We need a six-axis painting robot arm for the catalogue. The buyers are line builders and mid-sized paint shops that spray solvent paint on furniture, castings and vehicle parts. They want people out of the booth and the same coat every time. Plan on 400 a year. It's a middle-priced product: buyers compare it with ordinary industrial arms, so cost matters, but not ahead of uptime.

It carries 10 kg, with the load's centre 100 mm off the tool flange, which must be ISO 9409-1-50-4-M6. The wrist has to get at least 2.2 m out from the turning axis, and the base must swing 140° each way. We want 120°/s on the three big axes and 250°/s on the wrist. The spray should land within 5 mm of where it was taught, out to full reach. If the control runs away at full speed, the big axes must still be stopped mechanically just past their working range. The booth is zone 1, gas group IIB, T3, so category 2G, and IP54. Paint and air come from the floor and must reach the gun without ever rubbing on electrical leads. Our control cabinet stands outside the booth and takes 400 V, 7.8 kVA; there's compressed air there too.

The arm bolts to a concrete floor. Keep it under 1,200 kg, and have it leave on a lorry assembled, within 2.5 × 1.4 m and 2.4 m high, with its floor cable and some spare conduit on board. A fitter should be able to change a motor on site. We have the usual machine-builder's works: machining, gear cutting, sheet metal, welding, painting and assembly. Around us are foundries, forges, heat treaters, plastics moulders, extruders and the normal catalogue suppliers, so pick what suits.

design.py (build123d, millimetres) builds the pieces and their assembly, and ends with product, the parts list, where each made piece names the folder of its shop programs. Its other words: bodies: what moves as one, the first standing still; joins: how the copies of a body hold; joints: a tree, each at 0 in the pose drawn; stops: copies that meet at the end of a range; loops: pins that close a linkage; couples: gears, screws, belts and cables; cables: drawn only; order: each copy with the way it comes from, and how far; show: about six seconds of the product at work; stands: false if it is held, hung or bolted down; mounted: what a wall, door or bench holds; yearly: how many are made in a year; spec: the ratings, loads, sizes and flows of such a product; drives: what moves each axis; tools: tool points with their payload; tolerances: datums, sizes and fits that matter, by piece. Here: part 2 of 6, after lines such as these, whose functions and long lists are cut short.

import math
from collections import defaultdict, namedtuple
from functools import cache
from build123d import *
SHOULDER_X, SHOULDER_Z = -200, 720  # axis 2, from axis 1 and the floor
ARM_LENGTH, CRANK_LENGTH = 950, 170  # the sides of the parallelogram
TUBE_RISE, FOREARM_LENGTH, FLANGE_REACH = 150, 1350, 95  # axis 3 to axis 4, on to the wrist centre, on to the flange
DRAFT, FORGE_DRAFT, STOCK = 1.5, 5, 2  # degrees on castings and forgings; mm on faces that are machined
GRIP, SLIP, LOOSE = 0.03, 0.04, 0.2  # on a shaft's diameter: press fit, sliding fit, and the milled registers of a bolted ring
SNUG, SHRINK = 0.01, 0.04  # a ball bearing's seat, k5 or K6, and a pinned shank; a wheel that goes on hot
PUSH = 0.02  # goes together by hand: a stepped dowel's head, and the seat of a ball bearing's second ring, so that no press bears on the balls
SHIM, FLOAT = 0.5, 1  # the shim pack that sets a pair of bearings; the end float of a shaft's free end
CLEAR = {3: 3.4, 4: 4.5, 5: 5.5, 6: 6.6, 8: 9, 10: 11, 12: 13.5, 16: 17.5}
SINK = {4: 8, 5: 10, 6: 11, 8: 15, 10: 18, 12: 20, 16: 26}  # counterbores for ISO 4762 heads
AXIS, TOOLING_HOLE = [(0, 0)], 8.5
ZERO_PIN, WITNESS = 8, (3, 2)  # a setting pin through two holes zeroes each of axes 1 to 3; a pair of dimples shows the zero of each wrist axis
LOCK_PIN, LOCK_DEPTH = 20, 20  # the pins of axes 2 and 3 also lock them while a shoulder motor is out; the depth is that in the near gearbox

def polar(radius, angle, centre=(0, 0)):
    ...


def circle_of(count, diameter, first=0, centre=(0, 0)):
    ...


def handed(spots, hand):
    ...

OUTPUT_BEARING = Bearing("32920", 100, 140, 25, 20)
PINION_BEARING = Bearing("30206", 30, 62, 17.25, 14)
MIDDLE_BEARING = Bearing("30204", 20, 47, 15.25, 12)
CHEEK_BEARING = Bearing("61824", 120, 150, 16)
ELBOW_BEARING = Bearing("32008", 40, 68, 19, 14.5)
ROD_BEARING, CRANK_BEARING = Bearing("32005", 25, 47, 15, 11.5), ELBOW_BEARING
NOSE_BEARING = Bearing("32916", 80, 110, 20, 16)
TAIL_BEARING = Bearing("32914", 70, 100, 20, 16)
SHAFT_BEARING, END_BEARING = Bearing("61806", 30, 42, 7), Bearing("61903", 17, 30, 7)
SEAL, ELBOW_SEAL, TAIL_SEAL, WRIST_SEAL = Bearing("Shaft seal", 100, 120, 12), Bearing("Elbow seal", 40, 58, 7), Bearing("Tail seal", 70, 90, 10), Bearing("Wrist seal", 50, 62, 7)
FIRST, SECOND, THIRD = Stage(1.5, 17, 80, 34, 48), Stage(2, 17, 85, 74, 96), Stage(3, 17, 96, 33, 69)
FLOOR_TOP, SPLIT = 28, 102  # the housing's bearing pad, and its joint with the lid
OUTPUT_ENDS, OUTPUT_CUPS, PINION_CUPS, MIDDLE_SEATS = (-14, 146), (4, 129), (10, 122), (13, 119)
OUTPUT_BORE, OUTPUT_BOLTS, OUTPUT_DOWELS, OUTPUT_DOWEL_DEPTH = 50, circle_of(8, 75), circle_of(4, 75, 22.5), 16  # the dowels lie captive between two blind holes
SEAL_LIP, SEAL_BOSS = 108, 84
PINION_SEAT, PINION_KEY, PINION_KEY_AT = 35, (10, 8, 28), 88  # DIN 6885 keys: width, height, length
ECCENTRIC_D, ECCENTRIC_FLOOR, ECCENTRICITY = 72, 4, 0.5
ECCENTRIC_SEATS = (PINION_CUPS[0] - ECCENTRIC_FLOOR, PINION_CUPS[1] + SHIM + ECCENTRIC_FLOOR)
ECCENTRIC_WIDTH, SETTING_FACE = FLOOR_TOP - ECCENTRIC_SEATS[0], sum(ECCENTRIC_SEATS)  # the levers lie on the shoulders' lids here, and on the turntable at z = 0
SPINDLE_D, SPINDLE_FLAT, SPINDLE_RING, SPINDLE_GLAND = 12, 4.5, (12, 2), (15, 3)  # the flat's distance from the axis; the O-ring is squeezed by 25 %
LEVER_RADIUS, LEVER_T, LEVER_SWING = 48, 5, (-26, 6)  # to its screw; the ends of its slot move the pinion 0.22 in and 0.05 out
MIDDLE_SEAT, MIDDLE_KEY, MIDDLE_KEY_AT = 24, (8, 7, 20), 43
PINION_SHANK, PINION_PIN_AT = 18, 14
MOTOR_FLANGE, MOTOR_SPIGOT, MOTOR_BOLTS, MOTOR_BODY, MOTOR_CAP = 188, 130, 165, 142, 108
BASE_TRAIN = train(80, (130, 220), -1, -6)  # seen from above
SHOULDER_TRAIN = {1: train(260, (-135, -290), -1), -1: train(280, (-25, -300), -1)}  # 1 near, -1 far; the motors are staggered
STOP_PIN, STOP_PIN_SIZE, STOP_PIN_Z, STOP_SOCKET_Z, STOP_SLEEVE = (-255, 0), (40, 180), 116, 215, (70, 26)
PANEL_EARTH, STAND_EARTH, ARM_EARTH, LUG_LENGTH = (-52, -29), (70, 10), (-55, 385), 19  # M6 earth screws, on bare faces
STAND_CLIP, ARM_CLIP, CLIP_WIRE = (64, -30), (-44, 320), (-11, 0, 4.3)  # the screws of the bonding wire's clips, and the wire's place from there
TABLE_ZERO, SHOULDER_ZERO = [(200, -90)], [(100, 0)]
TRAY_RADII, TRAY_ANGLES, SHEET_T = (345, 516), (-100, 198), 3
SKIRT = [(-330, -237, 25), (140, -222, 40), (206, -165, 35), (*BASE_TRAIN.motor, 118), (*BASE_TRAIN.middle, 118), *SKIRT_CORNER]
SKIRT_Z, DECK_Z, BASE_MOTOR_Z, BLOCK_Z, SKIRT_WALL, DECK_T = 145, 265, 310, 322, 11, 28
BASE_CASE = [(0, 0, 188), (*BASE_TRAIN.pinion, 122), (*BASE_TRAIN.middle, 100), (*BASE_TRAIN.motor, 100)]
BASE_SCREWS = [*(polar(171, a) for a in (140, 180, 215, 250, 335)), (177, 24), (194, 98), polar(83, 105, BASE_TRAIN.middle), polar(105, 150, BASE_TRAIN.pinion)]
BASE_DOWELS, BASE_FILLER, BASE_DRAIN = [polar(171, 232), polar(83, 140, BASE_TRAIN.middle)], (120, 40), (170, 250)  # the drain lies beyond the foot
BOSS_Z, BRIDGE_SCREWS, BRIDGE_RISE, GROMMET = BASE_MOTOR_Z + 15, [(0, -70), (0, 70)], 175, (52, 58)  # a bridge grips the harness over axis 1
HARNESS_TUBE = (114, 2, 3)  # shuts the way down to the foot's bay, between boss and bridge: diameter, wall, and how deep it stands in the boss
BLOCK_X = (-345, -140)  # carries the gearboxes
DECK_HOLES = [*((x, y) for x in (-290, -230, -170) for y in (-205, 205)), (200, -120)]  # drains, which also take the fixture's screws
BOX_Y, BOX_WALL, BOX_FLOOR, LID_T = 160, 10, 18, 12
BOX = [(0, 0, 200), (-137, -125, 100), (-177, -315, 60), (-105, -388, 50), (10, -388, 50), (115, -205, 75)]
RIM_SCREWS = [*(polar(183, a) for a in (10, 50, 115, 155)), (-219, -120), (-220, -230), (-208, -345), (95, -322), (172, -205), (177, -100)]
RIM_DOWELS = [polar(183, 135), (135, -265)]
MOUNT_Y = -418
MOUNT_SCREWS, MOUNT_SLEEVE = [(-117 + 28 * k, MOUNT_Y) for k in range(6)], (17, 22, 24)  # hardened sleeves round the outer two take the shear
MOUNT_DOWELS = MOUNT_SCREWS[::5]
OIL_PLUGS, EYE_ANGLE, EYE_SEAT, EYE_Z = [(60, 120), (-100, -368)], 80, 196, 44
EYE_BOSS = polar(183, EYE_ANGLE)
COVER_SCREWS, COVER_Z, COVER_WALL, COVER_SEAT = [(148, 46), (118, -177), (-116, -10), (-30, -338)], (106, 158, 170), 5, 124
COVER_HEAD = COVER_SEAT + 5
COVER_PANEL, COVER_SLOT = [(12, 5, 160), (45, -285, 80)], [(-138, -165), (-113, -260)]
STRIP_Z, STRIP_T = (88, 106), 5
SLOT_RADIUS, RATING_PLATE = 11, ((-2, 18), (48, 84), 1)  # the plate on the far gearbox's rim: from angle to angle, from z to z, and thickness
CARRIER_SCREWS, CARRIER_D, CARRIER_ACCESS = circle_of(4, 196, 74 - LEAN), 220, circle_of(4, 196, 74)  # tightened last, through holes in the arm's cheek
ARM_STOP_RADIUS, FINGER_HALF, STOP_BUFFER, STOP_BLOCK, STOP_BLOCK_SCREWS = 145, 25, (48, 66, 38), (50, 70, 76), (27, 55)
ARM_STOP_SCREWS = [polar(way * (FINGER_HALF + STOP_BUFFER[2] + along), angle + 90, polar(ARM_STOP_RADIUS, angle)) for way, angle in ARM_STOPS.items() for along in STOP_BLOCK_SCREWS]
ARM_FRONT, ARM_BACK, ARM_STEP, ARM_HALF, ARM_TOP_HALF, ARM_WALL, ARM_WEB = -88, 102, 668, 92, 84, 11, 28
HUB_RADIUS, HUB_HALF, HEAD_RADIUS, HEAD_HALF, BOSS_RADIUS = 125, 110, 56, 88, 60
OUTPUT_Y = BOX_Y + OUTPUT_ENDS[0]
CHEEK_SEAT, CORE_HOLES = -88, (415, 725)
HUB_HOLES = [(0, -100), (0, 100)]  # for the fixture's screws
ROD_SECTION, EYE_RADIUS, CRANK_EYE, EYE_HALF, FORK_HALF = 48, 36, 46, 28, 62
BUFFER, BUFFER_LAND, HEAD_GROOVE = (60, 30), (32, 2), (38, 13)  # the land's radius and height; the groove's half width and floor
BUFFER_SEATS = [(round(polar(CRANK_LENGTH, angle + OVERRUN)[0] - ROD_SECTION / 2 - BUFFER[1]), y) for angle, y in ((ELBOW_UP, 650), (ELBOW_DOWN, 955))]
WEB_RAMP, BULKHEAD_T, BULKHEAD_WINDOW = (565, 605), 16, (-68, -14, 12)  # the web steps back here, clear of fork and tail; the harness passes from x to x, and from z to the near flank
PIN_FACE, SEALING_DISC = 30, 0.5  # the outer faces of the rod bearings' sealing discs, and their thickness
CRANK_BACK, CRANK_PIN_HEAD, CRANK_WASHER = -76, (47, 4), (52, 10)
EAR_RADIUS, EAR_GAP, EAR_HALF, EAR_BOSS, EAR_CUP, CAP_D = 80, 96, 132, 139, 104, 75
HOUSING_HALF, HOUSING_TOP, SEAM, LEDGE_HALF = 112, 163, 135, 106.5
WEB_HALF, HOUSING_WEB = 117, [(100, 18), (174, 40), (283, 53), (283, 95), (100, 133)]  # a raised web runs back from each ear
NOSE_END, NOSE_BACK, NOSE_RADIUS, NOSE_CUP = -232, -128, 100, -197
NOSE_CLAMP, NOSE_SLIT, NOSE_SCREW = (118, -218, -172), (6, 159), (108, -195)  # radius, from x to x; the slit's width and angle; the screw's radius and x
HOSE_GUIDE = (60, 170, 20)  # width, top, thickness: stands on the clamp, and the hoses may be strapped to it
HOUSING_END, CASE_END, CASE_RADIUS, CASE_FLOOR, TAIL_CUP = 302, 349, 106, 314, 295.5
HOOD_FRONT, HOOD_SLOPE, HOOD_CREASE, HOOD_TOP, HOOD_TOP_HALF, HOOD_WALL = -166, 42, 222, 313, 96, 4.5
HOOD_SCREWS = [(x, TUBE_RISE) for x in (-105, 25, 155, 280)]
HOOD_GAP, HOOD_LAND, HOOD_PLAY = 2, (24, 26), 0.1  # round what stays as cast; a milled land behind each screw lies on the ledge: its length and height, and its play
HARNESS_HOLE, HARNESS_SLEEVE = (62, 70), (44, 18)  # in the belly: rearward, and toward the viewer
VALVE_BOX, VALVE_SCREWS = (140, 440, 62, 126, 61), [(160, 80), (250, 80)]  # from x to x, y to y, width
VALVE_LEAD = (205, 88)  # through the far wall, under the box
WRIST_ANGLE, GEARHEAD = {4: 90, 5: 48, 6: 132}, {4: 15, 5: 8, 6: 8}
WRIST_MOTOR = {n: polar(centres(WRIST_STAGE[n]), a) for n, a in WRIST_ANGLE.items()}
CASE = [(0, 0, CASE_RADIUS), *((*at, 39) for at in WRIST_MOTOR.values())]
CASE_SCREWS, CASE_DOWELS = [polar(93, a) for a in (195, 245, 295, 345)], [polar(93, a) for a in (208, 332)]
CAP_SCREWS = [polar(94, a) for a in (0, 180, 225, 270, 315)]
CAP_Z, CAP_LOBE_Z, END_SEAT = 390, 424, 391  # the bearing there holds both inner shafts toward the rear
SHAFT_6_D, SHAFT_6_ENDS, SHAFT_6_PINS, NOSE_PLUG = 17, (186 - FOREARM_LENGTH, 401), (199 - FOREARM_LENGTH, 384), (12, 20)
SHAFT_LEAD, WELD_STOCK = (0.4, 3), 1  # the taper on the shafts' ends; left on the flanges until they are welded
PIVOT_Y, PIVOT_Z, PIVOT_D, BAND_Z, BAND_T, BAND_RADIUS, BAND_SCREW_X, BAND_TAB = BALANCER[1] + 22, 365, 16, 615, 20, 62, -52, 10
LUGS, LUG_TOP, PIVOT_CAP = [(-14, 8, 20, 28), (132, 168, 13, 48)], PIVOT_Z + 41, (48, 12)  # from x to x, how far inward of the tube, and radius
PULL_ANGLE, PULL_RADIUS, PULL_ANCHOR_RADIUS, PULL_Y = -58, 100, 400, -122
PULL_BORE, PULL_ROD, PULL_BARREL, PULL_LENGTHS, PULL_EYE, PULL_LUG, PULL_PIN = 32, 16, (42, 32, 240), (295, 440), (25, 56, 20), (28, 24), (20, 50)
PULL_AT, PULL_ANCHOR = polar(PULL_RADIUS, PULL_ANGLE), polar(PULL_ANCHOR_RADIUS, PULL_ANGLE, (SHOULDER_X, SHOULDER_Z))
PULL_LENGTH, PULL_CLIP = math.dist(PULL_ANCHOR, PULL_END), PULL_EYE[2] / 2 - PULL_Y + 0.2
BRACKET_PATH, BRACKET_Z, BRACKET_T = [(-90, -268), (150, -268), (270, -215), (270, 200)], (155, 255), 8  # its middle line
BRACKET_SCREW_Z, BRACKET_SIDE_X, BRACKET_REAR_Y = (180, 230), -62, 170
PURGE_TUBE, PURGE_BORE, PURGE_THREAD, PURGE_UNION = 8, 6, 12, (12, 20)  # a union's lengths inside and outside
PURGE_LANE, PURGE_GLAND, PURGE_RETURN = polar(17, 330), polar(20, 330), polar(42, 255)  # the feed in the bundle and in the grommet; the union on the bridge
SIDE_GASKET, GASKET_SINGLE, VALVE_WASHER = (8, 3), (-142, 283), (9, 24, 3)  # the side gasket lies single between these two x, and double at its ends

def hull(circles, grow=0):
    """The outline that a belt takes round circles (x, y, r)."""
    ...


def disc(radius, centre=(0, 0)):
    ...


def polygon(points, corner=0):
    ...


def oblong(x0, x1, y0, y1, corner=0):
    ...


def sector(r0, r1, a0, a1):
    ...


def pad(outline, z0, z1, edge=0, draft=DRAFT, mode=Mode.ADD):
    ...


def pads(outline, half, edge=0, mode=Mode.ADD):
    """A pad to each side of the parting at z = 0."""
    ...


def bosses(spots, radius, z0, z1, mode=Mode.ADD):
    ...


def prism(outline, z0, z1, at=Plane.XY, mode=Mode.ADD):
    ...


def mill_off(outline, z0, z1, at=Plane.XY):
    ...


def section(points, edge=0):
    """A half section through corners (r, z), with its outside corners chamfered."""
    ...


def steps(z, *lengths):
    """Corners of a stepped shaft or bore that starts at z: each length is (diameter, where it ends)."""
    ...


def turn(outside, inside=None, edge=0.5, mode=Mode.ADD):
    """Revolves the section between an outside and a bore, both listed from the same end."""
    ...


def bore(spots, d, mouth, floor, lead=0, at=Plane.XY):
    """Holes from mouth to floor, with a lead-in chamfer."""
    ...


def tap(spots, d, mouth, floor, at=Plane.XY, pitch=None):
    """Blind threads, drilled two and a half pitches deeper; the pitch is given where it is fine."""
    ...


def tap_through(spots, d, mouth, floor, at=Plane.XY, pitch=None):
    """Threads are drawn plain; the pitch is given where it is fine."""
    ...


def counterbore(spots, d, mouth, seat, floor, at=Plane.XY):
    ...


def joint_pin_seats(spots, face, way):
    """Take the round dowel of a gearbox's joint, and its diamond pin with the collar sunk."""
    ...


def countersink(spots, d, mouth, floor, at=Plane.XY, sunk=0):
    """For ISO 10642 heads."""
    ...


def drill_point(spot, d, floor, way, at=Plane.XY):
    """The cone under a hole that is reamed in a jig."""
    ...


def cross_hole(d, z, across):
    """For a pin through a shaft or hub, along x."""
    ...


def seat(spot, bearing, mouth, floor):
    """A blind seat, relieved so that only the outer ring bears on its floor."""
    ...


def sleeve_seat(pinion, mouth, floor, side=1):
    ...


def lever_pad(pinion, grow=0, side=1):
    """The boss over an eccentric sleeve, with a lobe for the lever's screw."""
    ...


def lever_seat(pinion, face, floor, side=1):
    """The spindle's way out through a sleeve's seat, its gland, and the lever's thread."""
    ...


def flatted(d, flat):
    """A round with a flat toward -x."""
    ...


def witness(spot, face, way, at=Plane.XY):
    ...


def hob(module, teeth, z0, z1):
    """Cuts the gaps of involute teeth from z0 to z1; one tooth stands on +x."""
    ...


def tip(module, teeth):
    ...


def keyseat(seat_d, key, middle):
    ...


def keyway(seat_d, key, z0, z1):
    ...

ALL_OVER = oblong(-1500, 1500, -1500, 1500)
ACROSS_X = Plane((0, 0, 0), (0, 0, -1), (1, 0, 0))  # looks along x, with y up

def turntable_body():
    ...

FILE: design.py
@cache
def turntable_core():
    joint, ceiling = BASE_MOTOR_Z - SPLIT, BASE_MOTOR_Z - BOX_FLOOR
    with BuildPart() as gear_room:
        pad(hull(BASE_CASE, -BOX_WALL), joint - 10, ceiling, 4)
        pad(oblong(-200, 300, 75, 400), ceiling + 1, BASE_MOTOR_Z - FLOOR_TOP, mode=Mode.SUBTRACT)
        bosses(BASE_SCREWS + BASE_DOWELS, 17, ceiling + 1, joint - 11, Mode.SUBTRACT)
    with BuildPart() as core:
        pad(hull(SKIRT, -SKIRT_WALL), SKIRT_Z, DECK_Z - DECK_T, 5)
        pad(oblong(BLOCK_X[0] + 14, -205, -108, 108, 12), DECK_Z - DECK_T - 8, BLOCK_Z - 18, 4)
        pad(hull([(0, 0, 192), (*BASE_TRAIN.pinion, 126), (*BASE_TRAIN.middle, 126), (*BASE_TRAIN.motor, 126)]), DECK_Z, joint - STOCK, mode=Mode.SUBTRACT)
        pad(oblong(BRACKET_SIDE_X - 25, BRACKET_SIDE_X + 25, -280, -236, 5), DECK_Z, SKIRT_Z + 15, mode=Mode.SUBTRACT)
        pad(oblong(STOP_PIN[0] - 11, STOP_PIN[0] + 11, -125, 125, 8), BLOCK_Z - 17, STOP_SOCKET_Z, mode=Mode.SUBTRACT)  # a rib carries the stop pin
        bosses([STOP_PIN], 42, BLOCK_Z - 17, STOP_SOCKET_Z, Mode.SUBTRACT)
        add(gear_room.part)
        pad(disc(SEAL_LIP / 2 - 3), ceiling - 10, BASE_MOTOR_Z + 30)
        pad(hull(SKIRT, -SKIRT_WALL), SKIRT_Z, SKIRT_Z - 25)
    return core.part


def motor_seat(bolts, motor, face, way):
    """Spigot recess, shaft hole and threads of a main motor; way points from the motor into the metal."""
    bore([motor], MOTOR_SPIGOT, face, face + 4 * way, 1)
    bore([motor], 40, face, face + (FLOOR_TOP + 1) * way)
    tap(bolts, 10, face, face + 17 * way)


def make_turntable():
    level = lambda z: BASE_MOTOR_Z - z
    side, rear = BRACKET_PATH[0][1] + BRACKET_T / 2, BRACKET_PATH[-1][0] - BRACKET_T / 2
    with BuildPart() as table:
        add(turntable_body())
        add(turntable_core(), mode=Mode.SUBTRACT)
        mill_off(hull(BASE_CASE, 3), level(SPLIT), level(SPLIT) - STOCK)
        mill_off(disc(SEAL_BOSS + 6), BOSS_Z, BOSS_Z + STOCK)
        mill_off(disc(110, BASE_TRAIN.motor) + lever_pad(BASE_TRAIN.pinion, 6, -1), BASE_MOTOR_Z, BASE_MOTOR_Z + STOCK)
        motor_seat(BASE_TRAIN.bolts, BASE_TRAIN.motor, BASE_MOTOR_Z, -1)
        sleeve_seat(BASE_TRAIN.pinion, level(FLOOR_TOP), level(ECCENTRIC_SEATS[0]), -1)
        lever_seat(BASE_TRAIN.pinion, BASE_MOTOR_Z, level(ECCENTRIC_SEATS[0]), -1)
        seat(BASE_TRAIN.middle, MIDDLE_BEARING, level(FLOOR_TOP), level(MIDDLE_SEATS[0]))
        bore(AXIS, SEAL.outside, level(BOX_FLOOR), level(-9), 1)
        bore(AXIS, HARNESS_TUBE[0] + 0.5, BOSS_Z, BOSS_Z - HARNESS_TUBE[2])
        bore(AXIS, SEAL_LIP, level(-9), BOSS_Z - HARNESS_TUBE[2])
        tap(BRIDGE_SCREWS, 8, BOSS_Z, BOSS_Z - 14)
        tap([STAND_EARTH], 6, BOSS_Z, BOSS_Z - 13)
        tap([STAND_CLIP], 5, BOSS_Z, BOSS_Z - 13)
        bore([STOP_PIN], STOP_PIN_SIZE[0], STOP_SOCKET_Z, STOP_PIN_Z + STOP_PIN_SIZE[1], 1)
        bore(TABLE_ZERO, ZERO_PIN, DECK_Z, DECK_Z - DECK_T - 1, 0.5)
        counterbore(BASE_SCREWS, 10, BLOCK_Z, level(7), level(SPLIT))
        bore(BASE_DOWELS, 10, level(SPLIT), level(SPLIT - 13), 0.5)
        bore(DECK_HOLES, TOOLING_HOLE, DECK_Z, DECK_Z - DECK_T - 1)
        tap_through([BASE_FILLER], 16, level(3), level(BOX_FLOOR), pitch=1.5)
        for way in (-1, 1):
            mill_off(oblong(BLOCK_X[0] - 5, BLOCK_X[1] + 5, way * BOX_Y, way * (BOX_Y + 10)), DECK_Z + 10, BLOCK_Z)
            spots = lambda row: [(SHOULDER_X + x, SHOULDER_Z + y) for x, y in row]
            tap(spots(MOUNT_SCREWS), 16, way * BOX_Y, way * (BOX_Y - 41), Plane.XZ)
            bore(spots(MOUNT_DOWELS), MOUNT_SLEEVE[1], way * BOX_Y, way * (BOX_Y - MOUNT_SLEEVE[2] / 2 - 1), 0.5, Plane.XZ)
            for spot in spots(MOUNT_DOWELS):
                drill_point(spot, MOUNT_SLEEVE[1], way * (BOX_Y - MOUNT_SLEEVE[2] / 2 - 1), -way, Plane.XZ)
            mill_off(oblong(PULL_ANCHOR[0] - 40, PULL_ANCHOR[0] + 40, *(PULL_Y + way * (PULL_LUG[1] / 2 + off) for off in (0, 6))), PULL_ANCHOR[1] - 36, PULL_ANCHOR[1] + PULL_LUG[0] + 1)
        bore([PULL_ANCHOR], PULL_PIN[0], -PULL_Y - PULL_LUG[1] / 2, PULL_LUG[1] / 2 - PULL_Y, 0.5, Plane.XZ)
        tap_through([(PULL_Y, PULL_ANCHOR[1])], 8, PULL_ANCHOR[0] + PULL_LUG[0] + 1, PULL_ANCHOR[0] + PULL_PIN[0] / 2 - 2, Plane.YZ)
        mill_off(oblong(BRACKET_SIDE_X - 35, BRACKET_SIDE_X + 35, side - 10, side), BRACKET_Z[1] - 9, SKIRT_Z)
        mill_off(oblong(rear, rear + 10, BRACKET_REAR_Y - 30, BRACKET_REAR_Y + 30), BRACKET_Z[1] - 9, SKIRT_Z)
        tap([(BRACKET_SIDE_X, z) for z in BRACKET_SCREW_Z], 12, -side, -side - 20, Plane.XZ)
        tap([(BRACKET_REAR_Y, z) for z in BRACKET_SCREW_Z], 12, rear, rear - 20, Plane.YZ)
        bore([(PIVOT_Y, PIVOT_Z)], PIVOT_D, LUGS[0][0] - 1, LUGS[1][1] + 1, at=Plane.YZ)
    return table.part


def make_stop_pin():
    d, length = STOP_PIN_SIZE
    with BuildPart() as pin:
        turn(steps(0, (d + SHRINK, length)), edge=1)
    return pin.part


def make_harness_tube():
    d, wall, sunk = HARNESS_TUBE
    with BuildPart() as tube:
        turn(steps(-sunk, (d, BRIDGE_RISE)), steps(-sunk, (d - 2 * wall, BRIDGE_RISE)), 0)
    return tube.part


def make_harness_bridge():
    with BuildPart() as bridge:
        prism(hull([(0, 0, HARNESS_TUBE[0] / 2 + 3), *((*spot, 12) for spot in BRIDGE_SCREWS)]), 0, SHEET_T)
        bore(AXIS, GROMMET[0], SHEET_T, 0)
        bore(BRIDGE_SCREWS, CLEAR[8], SHEET_T, 0)
        tap_through([PURGE_RETURN], PURGE_THREAD, SHEET_T, 0, pitch=1)
    return bridge.part


# ================================================================ gear train of axes 1 to 3
def output_wheel_section():
    """The outside of the output wheel: journals and rim are turned, hub and web stay as forged."""
    shoulder, rim, middle, slope = 58, 130, (THIRD.z0 + THIRD.z1) / 2, math.tan(math.radians(FORGE_DRAFT))
    journal, outside = OUTPUT_BEARING.bore / 2, tip(THIRD.module, THIRD.wheel) / 2
    sides = []
    for way, end, cup, face in zip((-1, 1), OUTPUT_ENDS, OUTPUT_CUPS, (THIRD.z0, THIRD.z1)):
        cone, root, web = cup - way * OUTPUT_BEARING.width, middle + way * 12, middle + way * 6
        sides.append([(journal, end), (journal, cone), (shoulder, cone), (shoulder + slope * abs(cone - root), root), (72, root), (84, web), (rim - 8, web), (rim, face), (outside, face)])
    return sides[0] + sides[1][::-1]


def make_output_wheel():
    with BuildPart() as wheel:
        turn(output_wheel_section(), steps(OUTPUT_ENDS[0], (OUTPUT_BORE, OUTPUT_ENDS[1])), 1)
        bore(OUTPUT_BOLTS, 13, *OUTPUT_ENDS)
        for end, way in zip(OUTPUT_ENDS, (1, -1)):
            bore(OUTPUT_DOWELS, 10, end, end + OUTPUT_DOWEL_DEPTH * way, 0.5)
        hob(THIRD.module, THIRD.wheel, THIRD.z0, THIRD.z1)
    return wheel.part


def make_output_pinion_shaft():
    near, far, journal = PINION_CUPS[0] + PINION_BEARING.width, PINION_CUPS[1] - PINION_BEARING.width, PINION_BEARING.bore
    with BuildPart() as shaft:
        turn(steps(PINION_CUPS[0] + 1, (journal, near), (38, THIRD.z0 - 2), (tip(THIRD.module, THIRD.pinion), THIRD.z1 + 2), (PINION_SEAT + SHRINK, far), (journal, PINION_CUPS[1] - 1)),
             steps(PINION_CUPS[0] + 1, (SPINDLE_D + 2, PINION_CUPS[1] - 1)))
        hob(THIRD.module, THIRD.pinion, THIRD.z0 - 2, THIRD.z1 + 2)
        keyseat(PINION_SEAT, PINION_KEY, PINION_KEY_AT)
    return shaft.part


def make_eccentric_sleeve():
    """About its outside; its bore lies toward +x, and its floor takes the spindle's flat."""
    bore_at = [(ECCENTRICITY, 0)]
    with BuildPart() as sleeve:
        turn(steps(0, (ECCENTRIC_D - SLIP, ECCENTRIC_WIDTH)), steps(0, (0, ECCENTRIC_FLOOR - 1), (PINION_BEARING.outside - 8, ECCENTRIC_WIDTH)))
        bore(AXIS, 2 * SPINDLE_FLAT - 0.5, ECCENTRIC_FLOOR - 1, 0)
        bore(bore_at, PINION_BEARING.outside, ECCENTRIC_WIDTH, ECCENTRIC_FLOOR, 0.5)
        mill_off(flatted(SPINDLE_D, SPINDLE_FLAT), 0, ECCENTRIC_FLOOR)
    return sleeve.part


SPINDLE_ENDS = (ECCENTRIC_SEATS[0] + 0.5, SETTING_FACE + LEVER_T + SHAFT_LEAD[1] + 0.5)


def make_setting_spindle():
    """Its long flat clocks both sleeves, and its short one the lever. The land between carries the O-ring, and lies captive between sleeve and lever."""
    tip_z, end = SPINDLE_ENDS
    with BuildPart() as spindle:
        turn(tapered_ends(SPINDLE_D - SLIP, tip_z, end), edge=0)
        for z0, z1 in ((tip_z - SPINDLE_D, ECCENTRIC_SEATS[1] + 0.1), (SETTING_FACE - 0.1, end + SPINDLE_D)):
            mill_off(oblong(-SPINDLE_D, SPINDLE_D, z0, z1), SLIP - SPINDLE_FLAT, -SPINDLE_D / 2, Plane.YZ)
    return spindle.part


def make_setting_lever():
    """As it lies when the pinion stands at its plain centre distance; its screw is on +x."""
    half = CLEAR[6] / 2
    slack = math.degrees((half - 3) / LEVER_RADIUS)
    first, last = slack - LEVER_SWING[1], -LEVER_SWING[0] - slack
    ends = [polar(LEVER_RADIUS, angle) for angle in (first, last)]
    with BuildPart() as lever:
        prism(hull([(0, 0, 12), *((*end, 11) for end in ends)]), 0, LEVER_T)
        mill_off(sector(LEVER_RADIUS - half, LEVER_RADIUS + half, first, last) + [disc(half, end) for end in ends], 0, LEVER_T)
        mill_off(flatted(SPINDLE_D + 0.1, SPINDLE_FLAT + 0.05), 0, LEVER_T)
    return lever.part


def make_second_wheel():
    z0, z1 = THIRD.z1 + 2, SPLIT + 1
    with BuildPart() as wheel:
        turn(steps(z0, (54, SECOND.z0), (tip(SECOND.module, SECOND.wheel), SECOND.z1), (54, z1)), steps(z0, (PINION_SEAT, z1)))
        keyway(PINION_SEAT, PINION_KEY, z0, z1)
        hob(SECOND.module, SECOND.wheel, SECOND.z0, SECOND.z1)
    return wheel.part


def make_middle_pinion_shaft():
    near, far, journal = MIDDLE_SEATS[0] + MIDDLE_BEARING.width, MIDDLE_SEATS[1] - MIDDLE_BEARING.width, MIDDLE_BEARING.bore
    with BuildPart() as shaft:
        turn(steps(MIDDLE_SEATS[0] + 1, (journal, near), (MIDDLE_SEAT + SHRINK, FIRST.z1 + 7), (28, SECOND.z0 - 2), (tip(SECOND.module, SECOND.pinion), SECOND.z1 + 2), (26, far), (journal, MIDDLE_SEATS[1] - 1)))
        hob(SECOND.module, SECOND.pinion, SECOND.z0 - 2, SECOND.z1 + 2)
        keyseat(MIDDLE_SEAT, MIDDLE_KEY, MIDDLE_KEY_AT)
    return shaft.part


def make_first_wheel():
    z0, z1 = FIRST.z0 - 3, FIRST.z1 + 7
    with BuildPart() as wheel:
        turn(steps(z0, (42, FIRST.z0), (tip(FIRST.module, FIRST.wheel), FIRST.z1), (42, z1)), steps(z0, (MIDDLE_SEAT, z1)))
        keyway(MIDDLE_SEAT, MIDDLE_KEY, z0, z1)
        hob(FIRST.module, FIRST.wheel, FIRST.z0, FIRST.z1)
    return wheel.part

def make_motor_pinion():
    with BuildPart() as pinion:
        turn(steps(-6, (PINION_SHANK, FIRST.z0 - 2), (tip(FIRST.module, FIRST.pinion), FIRST.z1 + 2)))
        hob(FIRST.module, FIRST.pinion, FIRST.z0 - 2, FIRST.z1 + 2)
        cross_hole(5, PINION_PIN_AT, PINION_SHANK)
    return pinion.part


# ================================================================ shoulder gearboxes; hand 1 is the near one, -1 the far one
@cache
def gear_housing_body(hand):
    with BuildPart() as body:
        pad(hull(handed(BOX, hand)), SPLIT + STOCK, -STOCK, 8)
        pad(disc(SEAL_BOSS), 1, -12, 3)
    return body.part


@cache
def gear_housing_core(hand):
    room = hull(handed(BOX, hand), -BOX_WALL)
    with BuildPart() as core:
        pad(room, SPLIT + STOCK, BOX_FLOOR, 4)
        pad(disc(120), BOX_FLOOR - 1, FLOOR_TOP, 3, mode=Mode.SUBTRACT)
        pad(oblong(-300, 300, -500, -60), BOX_FLOOR - 1, FLOOR_TOP, mode=Mode.SUBTRACT)
        for pair in (ARM_STOP_SCREWS[:2], ARM_STOP_SCREWS[2:]) * (hand < 0):
            pad(hull([(*spot, 17) for spot in handed(pair, hand)]), BOX_FLOOR - 1, FLOOR_TOP + 8, mode=Mode.SUBTRACT)
        bosses(handed(RIM_SCREWS + RIM_DOWELS, hand), 17, BOX_FLOOR - 1, SPLIT + 5, Mode.SUBTRACT)
        bosses(handed([EYE_BOSS], hand), 20, BOX_FLOOR - 1, EYE_Z + 18, Mode.SUBTRACT)
        pad(disc(SEAL_LIP / 2 - 3), FLOOR_TOP + 2, -30)
        pad(room, SPLIT + STOCK, SPLIT + 27)
        pad(oblong(-300, 300, -500, MOUNT_Y + 22), BOX_FLOOR - 1, SPLIT + 30, mode=Mode.SUBTRACT)
    return core.part


def eye_plane(hand):
    """Looks down on the lifting eye's seat."""
    x, y = polar(1, EYE_ANGLE)
    return Plane((hand * x * EYE_SEAT, y * EYE_SEAT, EYE_Z), (0, 0, 1), (hand * x, y, 0))


def make_gear_housing(hand):
    shafts = SHOULDER_TRAIN[hand]
    with BuildPart() as housing:
        add(gear_housing_body(hand))
        add(gear_housing_core(hand), mode=Mode.SUBTRACT)
        mill_off(ALL_OVER, SPLIT, SPLIT + STOCK)
        mill_off(ALL_OVER - disc(SEAL_BOSS + 2), 0, -STOCK)
        bore(AXIS, OUTPUT_BEARING.outside, FLOOR_TOP, OUTPUT_CUPS[0], 1)
        bore(AXIS, SEAL.outside, OUTPUT_CUPS[0], -9, 1)
        bore(AXIS, SEAL_LIP, -12, -9)
        sleeve_seat(shafts.pinion, FLOOR_TOP, ECCENTRIC_SEATS[0])
        seat(shafts.middle, MIDDLE_BEARING, FLOOR_TOP, MIDDLE_SEATS[0])
        motor_seat(shafts.bolts, shafts.motor, 0, 1)
        tap(handed(RIM_SCREWS, hand), 8, SPLIT, SPLIT - 17)
        joint_pin_seats(handed(RIM_DOWELS, hand), SPLIT, -1)
        bore(handed(MOUNT_SCREWS, hand), CLEAR[16], SPLIT, -1)
        bore(handed(MOUNT_DOWELS, hand), MOUNT_SLEEVE[1], 0, MOUNT_SLEEVE[2] / 2 + 1, 0.5)
        mill_off(Rot(0, 0, 90 + hand * (EYE_ANGLE - 90)) * oblong(EYE_SEAT, EYE_SEAT + 10, -50, 50), EYE_Z + 17, -STOCK)
        tap(AXIS, 12, 0, -23, eye_plane(hand))
        if hand > 0:
            bore(SHOULDER_ZERO, LOCK_PIN, 0, LOCK_DEPTH, 0.5)
            tap([(BAND_SCREW_X - SHOULDER_X, BAND_Z - SHOULDER_Z)], 8, 0, 17)
        else:
            tap(handed(ARM_STOP_SCREWS, hand), 16, 0, 24)
            tap(handed(CARRIER_SCREWS, hand), 10, 0, 17)
    return housing.part


@cache
def gear_lid_body(hand):
    shafts, top = SHOULDER_TRAIN[hand], SPLIT + LID_T
    with BuildPart() as body:
        pad(hull(handed(BOX, hand), -3), SPLIT - STOCK, top, 3)
        pad(disc(SEAL_BOSS), top - 2, OUTPUT_ENDS[1] - 1, 5)
        pad(lever_pad(shafts.pinion), top - 2, SETTING_FACE + STOCK, 1.5)
        pad(disc(34, shafts.middle), top - 2, MIDDLE_SEATS[1] + 9, 4)
        for angle in (30, 90, 150, 215, 325):  # ribs
            pad(hull([(*polar(70, angle), 6), (*polar(160, angle), 6)]), top - 2, top + 12, 3)
        bosses(handed(COVER_SCREWS, hand), 14, top - 2, COVER_SEAT + STOCK)
    return body.part


def make_gear_lid(hand):
    shafts, top = SHOULDER_TRAIN[hand], SPLIT + LID_T
    with BuildPart() as lid:
        add(gear_lid_body(hand))
        mill_off(ALL_OVER, SPLIT, SPLIT - STOCK)
        bore(AXIS, OUTPUT_BEARING.outside, SPLIT, OUTPUT_CUPS[1] + SHIM, 1)
        bore(AXIS, SEAL.outside, OUTPUT_CUPS[1] + SHIM, OUTPUT_CUPS[1] + 13, 1)
        bore(AXIS, SEAL_LIP, OUTPUT_ENDS[1] - 1, OUTPUT_CUPS[1] + 13)
        sleeve_seat(shafts.pinion, SPLIT, ECCENTRIC_SEATS[1])
        mill_off(lever_pad(shafts.pinion, 3), SETTING_FACE, SETTING_FACE + STOCK)
        lever_seat(shafts.pinion, SETTING_FACE, ECCENTRIC_SEATS[1])
        seat(shafts.middle, MIDDLE_BEARING, SPLIT, MIDDLE_SEATS[1] + SHIM)
        counterbore(handed(RIM_SCREWS, hand), 8, top, top - 1, SPLIT)
        counterbore(handed(MOUNT_SCREWS, hand), 16, top, top - 1, SPLIT)
        bore(handed(RIM_DOWELS, hand), 10, SPLIT, top, 0.5)
        tap_through(handed(OIL_PLUGS, hand), 16, top, SPLIT, pitch=1.5)
        for spot in handed(COVER_SCREWS, hand):
            mill_off(disc(16, spot), COVER_SEAT, COVER_SEAT + STOCK)
        tap(handed(COVER_SCREWS, hand), 8, COVER_SEAT, COVER_SEAT - 13)
    return lid.part


def dome(hand, inset):
    """The cover's rounded shell and its raised panel."""
    rim, crown, panel = COVER_Z
    foot = crown - 4 - inset / 2  # the panel's slope is as thin as the rest of the wall
    pad(hull(handed(BOX, hand), STRIP_T - inset), rim, crown - inset, 36 - inset, 3)
    pad(hull(handed(COVER_PANEL, hand), (foot - rim) * math.tan(math.radians(DRAFT)) - inset), rim, foot)
    pad(hull(handed(COVER_PANEL, hand), -inset), foot, panel - inset, 4, 40)


@cache
def oval_cover_body(hand):
    with BuildPart() as body:
        dome(hand, 0)
        bosses(handed(COVER_SCREWS, hand), 13, COVER_Z[2], COVER_HEAD + 1, Mode.SUBTRACT)
    return body.part


@cache
def oval_cover_core(hand):
    rim, _, panel = COVER_Z
    with BuildPart() as core:
        dome(hand, COVER_WALL)
        bosses(handed(COVER_SCREWS, hand), 13 + COVER_WALL, panel, COVER_SEAT - 1.5, Mode.SUBTRACT)
        pad(hull(handed(BOX, hand), STRIP_T - COVER_WALL), rim, rim - 20)
    return core.part


def make_oval_cover(hand):
    with BuildPart() as cover:
        add(oval_cover_body(hand))
        add(oval_cover_core(hand), mode=Mode.SUBTRACT)
        for spot in handed(COVER_SCREWS, hand):
            mill_off(disc(20, spot), COVER_SEAT, COVER_SEAT - STOCK)
        counterbore(handed(COVER_SCREWS, hand), 8, COVER_HEAD + 1, COVER_HEAD, COVER_SEAT)
        mill_off(hull([(*at, SLOT_RADIUS) for at in handed(COVER_SLOT, hand)]), COVER_Z[1] - COVER_WALL - 1, COVER_Z[2])
    return cover.part


def make_bearing_carrier():
    """In the far gearbox's coordinates."""
    end = -BOX_Y - CHEEK_SEAT
    with BuildPart() as carrier:
        turn(steps(0, (CARRIER_D, -22), (128, end + CHEEK_BEARING.width + FLOAT), (CHEEK_BEARING.bore - PUSH, end)), steps(0, (2 * SEAL_BOSS + 8, -14), (106, end)), 1)
        bore(handed(CARRIER_SCREWS, -1), 12, 0, -22)  # wide, so that the arm's bearing centres it before it is clamped
    return carrier.part


def make_stop_block():
    """z runs from its buffer's face along the bar, and x away from the gearbox."""
    high, wide, length = STOP_BLOCK
    with BuildPart() as block:
        prism(oblong(-high / 2, high / 2, -wide / 2, wide / 2, 1), 0, length)
        tap(AXIS, 8, 0, 11)
        counterbore([(0, z) for z in STOP_BLOCK_SCREWS], 16, high / 2, high / 2 - 20, -high / 2, Plane.YZ)
    return block.part


# ================================================================ lower arm, crank and rod
def arm_side(inset=0):
    return polygon([(ARM_FRONT + inset, 40), (ARM_BACK - inset, 40), (ARM_BACK - inset, ARM_STEP), (HEAD_RADIUS - 8, ARM_LENGTH - 20), (-35, ARM_LENGTH - 20), (-42, 865), (ARM_FRONT + inset, 775)], 12)


@cache
def lower_arm_body():
    with BuildPart() as flanks:
        pads(arm_side(), ARM_HALF + 8)
        prism(polygon([(-ARM_HALF, 0), (ARM_HALF, 0), (ARM_HALF, ARM_STEP - 8), (ARM_TOP_HALF, ARM_STEP + 8), (ARM_TOP_HALF, ARM_LENGTH), (-ARM_TOP_HALF, ARM_LENGTH),
                       (-ARM_TOP_HALF, ARM_STEP + 8), (-ARM_HALF, ARM_STEP - 8)]), -200, 200, ACROSS_X, Mode.INTERSECT)
    with BuildPart() as body:
        add(flanks.part)
        pads(disc(HUB_RADIUS), HUB_HALF, 8)
        pads(disc(HEAD_RADIUS, (0, ARM_LENGTH)), HEAD_HALF + STOCK)
        pad(disc(BOSS_RADIUS), HUB_HALF - 2, OUTPUT_Y + STOCK)
        outer, half = -ARM_STOP_RADIUS - STOP_BUFFER[1] / 2 - 4, FINGER_HALF + 3.5
        pads(oblong(outer, -96, -half, half, 10), HUB_HALF - 6, 4)
        pad(oblong(outer + 1, -CARRIER_D / 2 - 2, 1 - half, half - 1, 9), -40, 5 - BOX_Y, 3)  # the finger that meets the buffers
    return body.part


@cache
def lower_arm_core():
    wide, narrow, web, front = ARM_HALF - ARM_WALL, ARM_TOP_HALF - ARM_WALL, ARM_WEB - ARM_WALL, ARM_FRONT + ARM_WALL
    (land, high), (groove_half, floor) = BUFFER_LAND, HEAD_GROOVE
    (top_web, bulkhead), (groove, _) = ((x - high, y) for x, y in BUFFER_SEATS)
    ramp, below, above = list(zip((ARM_WEB, top_web), WEB_RAMP)), bulkhead - BULKHEAD_T / 2, bulkhead + BULKHEAD_T / 2
    with BuildPart() as core:
        pads(disc(HUB_RADIUS - 13), wide, 4)
        pads(polygon([(-60, -140), (140, -140), (140, ARM_STEP - 15), (top_web, ARM_STEP - 15), *ramp[::-1], (ARM_WEB, 290), (-20, 290), (-20, 0), (-60, -40)], 8), wide, 4)  # the channel
        pads(polygon([(top_web, ARM_STEP - 60), (140, ARM_STEP - 60), (140, 892), (-10, 892), (-10, 825), (top_web, 825)], 8), narrow, 4)
        pads(polygon([(front, 20), (web, 20), *((x - ARM_WALL, y) for x, y in ramp), (top_web - ARM_WALL, below), (front, below)], 8), wide, 4)  # the box in front of the web
        pads(polygon([(front, above), (top_web - ARM_WALL, above), (top_web - ARM_WALL, 875), (-34, 875), (-34, 856), (front, 772)], 8), narrow, 4)
        prism(oblong(*BULKHEAD_WINDOW, narrow, 10), -above - 8, 8 - below, Plane.XZ)
        pads(hull([(0, ARM_LENGTH, 43), (0, 880, 24)]) & oblong(-HEAD_RADIUS, groove - floor, 0, ARM_LENGTH + HEAD_RADIUS), 28, 4)
        pads(oblong(groove, 80, 870, ARM_LENGTH + 70, 8), groove_half, 4)
        for y in CORE_HOLES:
            prism(disc(31, (0, y)), top_web - ARM_WALL - 5, ARM_WEB + 8, ACROSS_X)
        for x, y in BUFFER_SEATS:
            prism(disc(land, (0, y)), x - high - 1, x, ACROSS_X, Mode.SUBTRACT)
        prism(hull([(*ARM_EARTH, 10), (ARM_CLIP[0] - 4, ARM_CLIP[1], 13)]), ARM_WEB - 1, ARM_WEB + 4, ACROSS_X, Mode.SUBTRACT)
        pad(disc(OUTPUT_BORE / 2), wide - 5, OUTPUT_Y + 25)
        pad(disc(67), 5 - wide, -HUB_HALF - 25)
    return core.part


def make_lower_arm():
    head = [(0, ARM_LENGTH)]
    (web_x, web_y), (head_x, head_y) = BUFFER_SEATS
    with BuildPart() as arm:
        add(lower_arm_body())
        add(lower_arm_core(), mode=Mode.SUBTRACT)
        mill_off(ALL_OVER, OUTPUT_Y, OUTPUT_Y + STOCK)
        bore(HUB_HOLES, TOOLING_HOLE, HUB_HALF, -HUB_HALF)
        tap(OUTPUT_BOLTS, 12, OUTPUT_Y, OUTPUT_Y - 23)
        bore(OUTPUT_DOWELS, 10, OUTPUT_Y, OUTPUT_Y - OUTPUT_DOWEL_DEPTH, 0.5)
        bore(AXIS, CHEEK_BEARING.outside, -HUB_HALF, CHEEK_SEAT, 1)
        bore(AXIS, CHEEK_BEARING.outside - 10, CHEEK_SEAT, 1 + ARM_WALL - ARM_HALF)
        bore([PULL_AT], PULL_EYE[0], HUB_HALF, ARM_HALF - ARM_WALL - 1, 0.5)
        bore(CARRIER_ACCESS, 18, -HUB_HALF, 1 + ARM_WALL - ARM_HALF)
        for way in (-1, 1):
            mill_off(disc(HEAD_RADIUS + 5, head[0]), way * HEAD_HALF, way * (HEAD_HALF + STOCK))
            bore(SHOULDER_ZERO, LOCK_PIN, way * HUB_HALF, way * (ARM_HALF - ARM_WALL - 1), 0.5)
            bore(head, ELBOW_BEARING.bore, way * HEAD_HALF, way * 62, 1)
            tap_through(head, 16, way * 62, way * 27)
        tap([(0, web_y)], 8, web_x, web_x - 13, ACROSS_X)
        tap_through([(0, head_y)], 8, head_x, head_x - BUFFER_LAND[1] - HEAD_GROOVE[1] - 1, at=ACROSS_X)
        for spot, d in ((ARM_EARTH, 6), (ARM_CLIP, 5)):
            tap_through([spot], d, ARM_WEB + 4, ARM_WEB - ARM_WALL - 2, at=ACROSS_X)
    return arm.part


def make_balancer_pin():
    """Pressed into the arm's near cheek, up to its collar."""
    d = PULL_EYE[0]
    with BuildPart() as pin:
        turn(steps(ARM_HALF - ARM_WALL + 1, (d + GRIP, HUB_HALF), (d + 7, -PULL_Y - PULL_EYE[2] / 2), (d - SLIP, PULL_CLIP + 4)))
        turn(steps(PULL_CLIP, (d + 1, PULL_CLIP + 1.3)), steps(PULL_CLIP, (23.9, PULL_CLIP + 1.3)), 0, Mode.SUBTRACT)  # DIN 471
    return pin.part


CRANK_PARTING = -54


@cache
def crank_body():
    outline = hull([(0, 0, 60), (CRANK_LENGTH, 0, CRANK_EYE)])
    with BuildPart() as body:
        pad(outline, CRANK_PARTING, -PIN_FACE - 4, 5)
        pad(outline, CRANK_PARTING, CRANK_BACK, 5)
        pad(disc(50.5), -70, -OUTPUT_Y - STOCK)
        pad(disc(27, (CRANK_LENGTH, 0)), -PIN_FACE - 8, -PIN_FACE + STOCK)
    return body.part


@cache
def crank_core():
    with BuildPart() as core:
        pad(disc(OUTPUT_BORE / 2), CRANK_PARTING, -10)
        pad(disc(OUTPUT_BORE / 2), CRANK_PARTING, -OUTPUT_Y - 25)
    return core.part


def make_crank():
    pin = [(CRANK_LENGTH, 0)]
    with BuildPart() as crank:
        add(crank_body())
        add(crank_core(), mode=Mode.SUBTRACT)
        mill_off(ALL_OVER, -OUTPUT_Y, -OUTPUT_Y - STOCK)
        tap(OUTPUT_BOLTS, 12, -OUTPUT_Y, 23 - OUTPUT_Y)
        bore(handed(OUTPUT_DOWELS, -1), 10, -OUTPUT_Y, OUTPUT_DOWEL_DEPTH - OUTPUT_Y, 0.5)
        mill_off(disc(30, pin[0]), -PIN_FACE, -PIN_FACE + STOCK)
        bore(pin, CRANK_PIN_HEAD[0] + 1, CRANK_BACK, CRANK_BACK + CRANK_PIN_HEAD[1])
        bore(pin, CRANK_BEARING.bore, CRANK_BACK + CRANK_PIN_HEAD[1], -PIN_FACE, 1)
        bore(SHOULDER_ZERO, LOCK_PIN, -PIN_FACE - 4, CRANK_BACK, 0.5)
    return crank.part


def make_crank_pin():
    """Solid, and pressed through the crank. It stops short of its washer, so that the screw clamps both cones and their spacer."""
    (head, high), d = CRANK_PIN_HEAD, CRANK_BEARING.bore
    with BuildPart() as pin:
        turn(steps(CRANK_BACK, (head, CRANK_BACK + high), (d + SHRINK, -PIN_FACE - 3)) + steps(-PIN_FACE - 1, (d - SNUG, PIN_FACE - 0.3)))
        tap(AXIS, 12, PIN_FACE - 0.3, PIN_FACE - 23)
    return pin.part


def make_crank_washer():
    d, thickness = CRANK_WASHER
    with BuildPart() as washer:
        turn(steps(0, (d, thickness)), [(CLEAR[12] / 2, 0), (CLEAR[12] / 2, thickness - 1.12 * 12 + CLEAR[12] / 2), (1.12 * 12, thickness)])  # countersunk for ISO 10642
    return washer.part


@cache
def rod_body():
    half = ROD_SECTION / 2
    with BuildPart() as body:
        pads(oblong(-half, half, 0, ARM_LENGTH - 80), half, 6)
        pads(oblong(-half - 2, half + 2, 0, 200), half + 2, 6)
        pads(disc(CRANK_EYE), EYE_HALF, 3)
        pads(hull([(0, ARM_LENGTH, 32), (0, ARM_LENGTH - 70, 28)]), FORK_HALF, 10)
    return body.part


@cache
def rod_core():
    with BuildPart() as core:
        pads(oblong(-55, 55, ARM_LENGTH - 48, ARM_LENGTH + 55, 8), PIN_FACE + 4, 4)
        pad(disc(16.5, (0, ARM_LENGTH)), -PIN_FACE - 6, -PIN_FACE + STOCK, mode=Mode.SUBTRACT)
    return core.part


def rod_cup(bearing):
    """Where the back of a cup lies in an eye of the rod."""
    return PIN_FACE - SEALING_DISC - bearing.width


def rod_shoulder(bearing):
    """The hole between the two cups."""
    return min(bearing.outside - 7, 50)


def rod_eye(spot, bearing):
    """Seats of the two taper rollers at an end of the rod."""
    cup = rod_cup(bearing)
    for way in (-1, 1):
        bore([spot], bearing.outside, way * EYE_HALF, way * cup, 0.5)
    bore([spot], rod_shoulder(bearing), cup, -cup)


def make_rod():
    fork = (0, ARM_LENGTH)
    with BuildPart() as rod:
        add(rod_body())
        add(rod_core(), mode=Mode.SUBTRACT)
        rod_eye((0, 0), CRANK_BEARING)
        bore([fork], 34, FORK_HALF, PIN_FACE, 0.5)
        bore([fork], 33.2, -PIN_FACE + STOCK, -PIN_FACE)
        bore([fork], ROD_BEARING.bore, -PIN_FACE, -44, 0.5)
        drill_point(fork, ROD_BEARING.bore, -44, -1)
        tap_through([fork], 12, -44, -FORK_HALF)
    return rod.part


def make_rod_pin():
    """It slides through the cones, whose load stands still, and stops short of its socket's floor, so that its screw clamps both cones and their spacer."""
    with BuildPart() as pin:
        turn(steps(-43.5, (ROD_BEARING.bore - SLIP, PIN_FACE), (34 - SLIP, FORK_HALF - 2)), steps(-43.5, (13, 40), (SINK[12], FORK_HALF - 2)))
    return pin.part


def make_rod_spacer(bearing):
    """Its length sets the two taper rollers of a rod end."""
    half = rod_cup(bearing) + 1
    with BuildPart() as spacer:
        turn(steps(-half, (bearing.bore + 6, half)), steps(-half, (bearing.bore + 0.5, half)))
    return spacer.part


def make_elbow_pin():
    """The shim under its end sets the taper roller."""
    end, face = 62 + SHIM, EAR_CUP + ELBOW_BEARING.width
    with BuildPart() as pin:
        turn(steps(end, (ELBOW_BEARING.bore - SNUG, face), (52, face + 7)), steps(end, (CLEAR[16], 112), (SINK[16], face + 7)))
    return pin.part


# ================================================================ elbow housing and its covers
ALONG_TUBE = Plane((0, TUBE_RISE, 0), ACROSS_X.x_dir, ACROSS_X.z_dir)  # the tube's coordinates within the housing's
FROM_ABOVE = Plane((0, 0, 0), (1, 0, 0), (0, 1, 0))


def barrel(*corners, mode=Mode.ADD):
    """A solid of revolution about axis 4, through corners (radius, x)."""
    add(ALONG_TUBE.location * Solid.revolve(section([(0, corners[0][1]), *corners, (0, corners[-1][1])]), 360, Axis.Z), mode=mode)


@cache
def elbow_housing_body():
    with BuildPart() as trough:
        pads(polygon([(-163, 62), (-105, 48), (95, 14), (174, 37), (286, 50), (286, 200), (-163, 200)], 14), HOUSING_HALF, 10)
        pads(oblong(-200, 320, -20, HOUSING_TOP), HOUSING_HALF + 5, mode=Mode.INTERSECT)
    with BuildPart() as body:
        add(trough.part)
        barrel((NOSE_RADIUS - 12, NOSE_END - STOCK), (NOSE_RADIUS, NOSE_END + 14), (NOSE_RADIUS, NOSE_BACK))
        barrel((CASE_RADIUS - 2, 240), (CASE_RADIUS, 280), (CASE_RADIUS, HOUSING_END + STOCK))
        pads(hull([(0, 0, EAR_RADIUS), (-98, 123, 10), (104, 123, 10), (48, -22, 46)]), EAR_HALF, 6)
        pads(polygon(HOUSING_WEB, 7), WEB_HALF, 2)
        pads(disc(63), EAR_BOSS + STOCK, 2)
        pads(hull([(CRANK_LENGTH, 0, EYE_RADIUS), (CRANK_LENGTH + 20, 60, 52)]), EYE_HALF, 4)  # the tail, for the rod
    return body.part


@cache
def elbow_housing_core():
    with BuildPart() as core:
        pads(polygon([(NOSE_BACK - 8, 88), (105, 88), (150, 54), (268, 62), (268, 200), (NOSE_BACK - 8, 200)], 6), 95, 3)
        pads(oblong(NOSE_BACK - 10, 330, HOUSING_TOP - 7, 290, 5), 125)
        barrel((NOSE_RADIUS, NOSE_END - 25), (NOSE_RADIUS, NOSE_END - STOCK), (45, NOSE_END - STOCK), (46, NOSE_CUP + 12), (80, NOSE_CUP + 22), (81, NOSE_BACK - 3))
        barrel((80, 250), (80, HOUSING_END + STOCK), (CASE_RADIUS + 6, HOUSING_END + STOCK), (CASE_RADIUS + 6, HOUSING_END + 25))
    return core.part


@cache
def elbow_gap_core():
    """The room between the ears, in which the lower arm swings."""
    with BuildPart() as core:
        pads(polygon([(-150, -105), (132, -105), (132, 28), (92, 76), (-98, 76), (-150, 50)], 6), EAR_GAP, 3)
        prism(disc(HARNESS_SLEEVE[0] / 2, (HARNESS_HOLE[0], -HARNESS_HOLE[1])), 60, 110, FROM_ABOVE)
        add(elbow_housing_core(), mode=Mode.SUBTRACT)
    return core.part


def make_elbow_housing():
    with BuildPart() as housing:
        add(elbow_housing_body())
        add([elbow_housing_core(), elbow_gap_core()], mode=Mode.SUBTRACT)
        mill_off(ALL_OVER, NOSE_END, NOSE_END - STOCK, ALONG_TUBE)
        mill_off(ALL_OVER, HOUSING_END, HOUSING_END + STOCK, ALONG_TUBE)
        bore(AXIS, SEAL.outside, NOSE_END, NOSE_END + 13, 1, ALONG_TUBE)
        bore(AXIS, NOSE_BEARING.outside, NOSE_END + 13, NOSE_CUP, 1, ALONG_TUBE)
        bore(AXIS, NOSE_BEARING.outside - 12, NOSE_CUP, NOSE_CUP + 15, at=ALONG_TUBE)
        tap(CASE_SCREWS, 8, HOUSING_END, HOUSING_END - 18, ALONG_TUBE)
        bore(CASE_DOWELS, 8, HOUSING_END, HOUSING_END - 13, 0.5, ALONG_TUBE)
        for way in (-1, 1):
            mill_off(disc(66), way * EAR_BOSS, way * (EAR_BOSS + STOCK))
            bore(AXIS, CAP_D, way * EAR_BOSS, way * (EAR_BOSS - 8), 0.5)
            bore(AXIS, ELBOW_BEARING.outside, way * (EAR_BOSS - 8), way * EAR_CUP, 1)
            bore(AXIS, ELBOW_SEAL.outside, way * EAR_CUP, way * (EAR_GAP - 1), 0.5)
            mill_off(oblong(-200, 320, SEAM, 200), way * LEDGE_HALF, way * (HOUSING_HALF + 1))  # the cover's ledge
            mill_off(oblong(-200, -135, SEAM, 230, 7), way * (NOSE_RADIUS + 0.5), way * (HOUSING_HALF + 1))
            tap_through(HOOD_SCREWS, 5, way * LEDGE_HALF, way * 78)
        rod_eye((CRANK_LENGTH, 0), ROD_BEARING)
        tap_through(VALVE_SCREWS, 8, -WEB_HALF, -90)
        bore([VALVE_LEAD], 10, -WEB_HALF, -90)
        witness((0, NOSE_RADIUS - 14), NOSE_END, 1, ALONG_TUBE)
    return housing.part


HOOD_FACE = LEDGE_HALF + HOOD_GAP + HOOD_WALL - 0.5


def hood(inset):
    """x along the arm, z up from axis 3."""
    half, rise = HOOD_FACE + 0.6, HOOD_TOP - SEAM
    rows = [(SEAM - 20, half - 0.5), (SEAM, half), (HOOD_CREASE, half - 1.8), (HOOD_CREASE + 6, half - 5.5), (HOOD_TOP - inset, HOOD_TOP_HALF)][not inset:]
    wires = [oblong(HOOD_FRONT + HOOD_SLOPE * abs(z - SEAM) / rise + inset, CASE_END - abs(z - SEAM) * 0.025 - inset, inset - y, y - inset, 14 - inset).outer_wire().translate((0, 0, z)) for z, y in rows]
    solid = Solid.make_loft(wires, ruled=True)
    return solid.fillet(10 - inset, solid.faces().sort_by(Axis.Z)[-1].edges())


@cache
def elbow_cover_body():
    with BuildPart() as body:
        add(hood(0))
    return body.part


@cache
def elbow_cover_core():
    with BuildPart() as core:
        add(hood(HOOD_WALL))
        arch = [(0, TUBE_RISE, NOSE_RADIUS + 2), (0, SEAM, NOSE_RADIUS + 3), (0, SEAM - 20, NOSE_RADIUS + 2)]
        prism(hull(arch) & oblong(-200, 200, SEAM - 20, 400), HOOD_FRONT - 1, NOSE_BACK + 4, Plane.YZ)
        rear_arch = [*((x, y + TUBE_RISE, r) for x, y, r in CASE), (0, SEAM - 20, CASE_RADIUS + 0.1)]
        prism(hull(rear_arch, HOOD_GAP + 0.5) & oblong(-200, 200, SEAM - 20, 400), CASE_END - 16, CASE_END + 1, Plane.YZ)
        length, high = HOOD_LAND
        for x, _ in HOOD_SCREWS:
            for way in (-1, 1):
                prism(oblong(x - length / 2, x + length / 2, way * (LEDGE_HALF - STOCK), way * (HOOD_FACE + 2), 2), SEAM + SIDE_GASKET[0], SEAM + high, mode=Mode.SUBTRACT)
    return core.part


def make_elbow_cover():
    (length, high), (front, _), (rear, _) = HOOD_LAND, HOOD_SCREWS[0], HOOD_SCREWS[-1]
    with BuildPart() as cover:
        add(elbow_cover_body())
        add(elbow_cover_core(), mode=Mode.SUBTRACT)
        mill_off(oblong(front - length - 2, rear + length + 2, -LEDGE_HALF - HOOD_PLAY, LEDGE_HALF + HOOD_PLAY, 12), SEAM + high + 1, SEAM)
        for way in (-1, 1):
            countersink(HOOD_SCREWS, 5, way * (HOOD_FACE + 0.4), way * (LEDGE_HALF - 1), Plane.XZ, 0.4)
    return cover.part

def make_nose_clamp():
    """A slit collar; z along axis 4, the slit on +x."""
    (radius, front, rear), half = NOSE_CLAMP, NOSE_SLIT[0] / 2
    with BuildPart() as clamp:
        turn(steps(front, (2 * radius, rear)), steps(front, (2 * NOSE_RADIUS, rear)), 1)
        mill_off(oblong(-half, half, front - 5, rear + 5), NOSE_RADIUS - 1, radius, Plane.YZ)
        mill_off(hull([(x, NOSE_SCREW[1], 7) for x in (NOSE_SCREW[0], radius + 15)]), -half - 12, -62, Plane.XZ)
        bore([NOSE_SCREW], CLEAR[6], -half - 12, -half, at=Plane.XZ)
        tap([NOSE_SCREW], 6, half, half + 15, Plane.XZ)
    return clamp.part


def make_hose_guide():
    wide, top, thick = HOSE_GUIDE
    with BuildPart() as guide:
        prism(oblong(-wide / 2, wide / 2, 90, top, 6) - disc(NOSE_CLAMP[0]), 0, thick)
    return guide.part


def case_room(grow=0):
    return hull([(0, 0, 80), *((*at, 32) for at in WRIST_MOTOR.values())], grow)


@cache
def gear_case_body():
    with BuildPart() as body:
        pad(hull(CASE), CASE_END + STOCK, HOUSING_END - STOCK)
        pad(disc(57), HOUSING_END, TAIL_CUP - TAIL_SEAL.width - 2, 2)
    return body.part


@cache
def gear_case_core():
    with BuildPart() as core:
        pad(case_room(), CASE_END + STOCK, CASE_FLOOR, 3)
        pad(disc(41), CASE_FLOOR + 3, TAIL_CUP - 32)
        pad(case_room(), CASE_END + STOCK, CASE_END + 22)
    return core.part


def gearhead_bolts(axis):
    return circle_of(4, 52, 45 + WRIST_ANGLE[axis], WRIST_MOTOR[axis])


def make_gear_case():
    with BuildPart() as case:
        add(gear_case_body())
        add(gear_case_core(), mode=Mode.SUBTRACT)
        mill_off(ALL_OVER, CASE_END, CASE_END + STOCK)
        mill_off(ALL_OVER - disc(58), HOUSING_END, HOUSING_END - STOCK)
        bore(AXIS, TAIL_BEARING.outside, CASE_FLOOR, TAIL_CUP, 1)
        bore(AXIS, TAIL_SEAL.outside, TAIL_CUP, TAIL_CUP - TAIL_SEAL.width - 2, 0.5)
        bore(list(WRIST_MOTOR.values()), 40, CASE_FLOOR, HOUSING_END)
        counterbore([at for n in WRIST_MOTOR for at in gearhead_bolts(n)], 5, CASE_END, CASE_FLOOR - 4, HOUSING_END)
        counterbore(CASE_SCREWS, 8, CASE_END, CASE_END - 12, HOUSING_END)
        for face, way in ((HOUSING_END, 1), (CASE_END, -1)):
            bore(CASE_DOWELS, 8, face, face + 13 * way, 0.5)
        tap(CAP_SCREWS, 5, CASE_END, CASE_END - 13)
    return case.part


CAP_LOBES = [[(*WRIST_MOTOR[6], 34), (-51, 6, 41)], [(0, 0, 28), (0, -52, 38)]]  # over the long pinion, and round the end bearing


@cache
def rear_cap_body():
    with BuildPart() as body:
        pad(hull(CASE, -1), CASE_END - STOCK, CAP_Z, 14, 4)
        pad(hull(CAP_LOBES[0]), CAP_Z - 12, CAP_LOBE_Z, 6, 6)
        pad(hull(CAP_LOBES[1]), CAP_Z - 12, CAP_LOBE_Z - 4, 4, 4)
    return body.part


@cache
def rear_cap_core():
    with BuildPart() as core:
        pad(hull(CASE, -7), CASE_END - STOCK, CAP_Z - 6, 8, 4)
        pad(hull([CAP_LOBES[0][0], (-55, 5, 37)], -6), CAP_Z - 12, CAP_LOBE_Z - 6, 3, 6)
        pad(hull([(0, 0, 25), (0, -52, 38)], -6), CAP_Z - 12, CAP_LOBE_Z - 12, 3, 4)
        pad(hull(CASE, -7), CASE_END - STOCK, CASE_END - 20)
        bosses(CAP_SCREWS + CASE_DOWELS, 10.5, CAP_Z, CASE_END - 21, Mode.SUBTRACT)
        bosses(AXIS, 22, CAP_LOBE_Z - 8, END_SEAT - STOCK, Mode.SUBTRACT)
    return core.part


def make_rear_cap():
    """Closes the wrist drives' grease on sealant."""
    floor = END_SEAT + END_BEARING.width
    with BuildPart() as cap:
        add(rear_cap_body())
        add(rear_cap_core(), mode=Mode.SUBTRACT)
        mill_off(ALL_OVER, CASE_END, CASE_END - STOCK)
        counterbore(CAP_SCREWS, 5, CAP_LOBE_Z, CASE_END + 25, CASE_END)
        bore(CASE_DOWELS, 8, CASE_END, CASE_END + 13, 0.5)
        bore(AXIS, END_BEARING.outside + 12, CAP_Z - 6, END_SEAT)
        bore(AXIS, END_BEARING.outside + PUSH, END_SEAT, floor, 0.5)
        bore(AXIS, END_BEARING.outside - 5, floor, SHAFT_6_ENDS[1] + 1)
        tap(AXIS, 12, CAP_LOBE_Z - 4, CAP_LOBE_Z - 15, pitch=1.5)  # blind: it only carries the hose swivel
    return cap.part
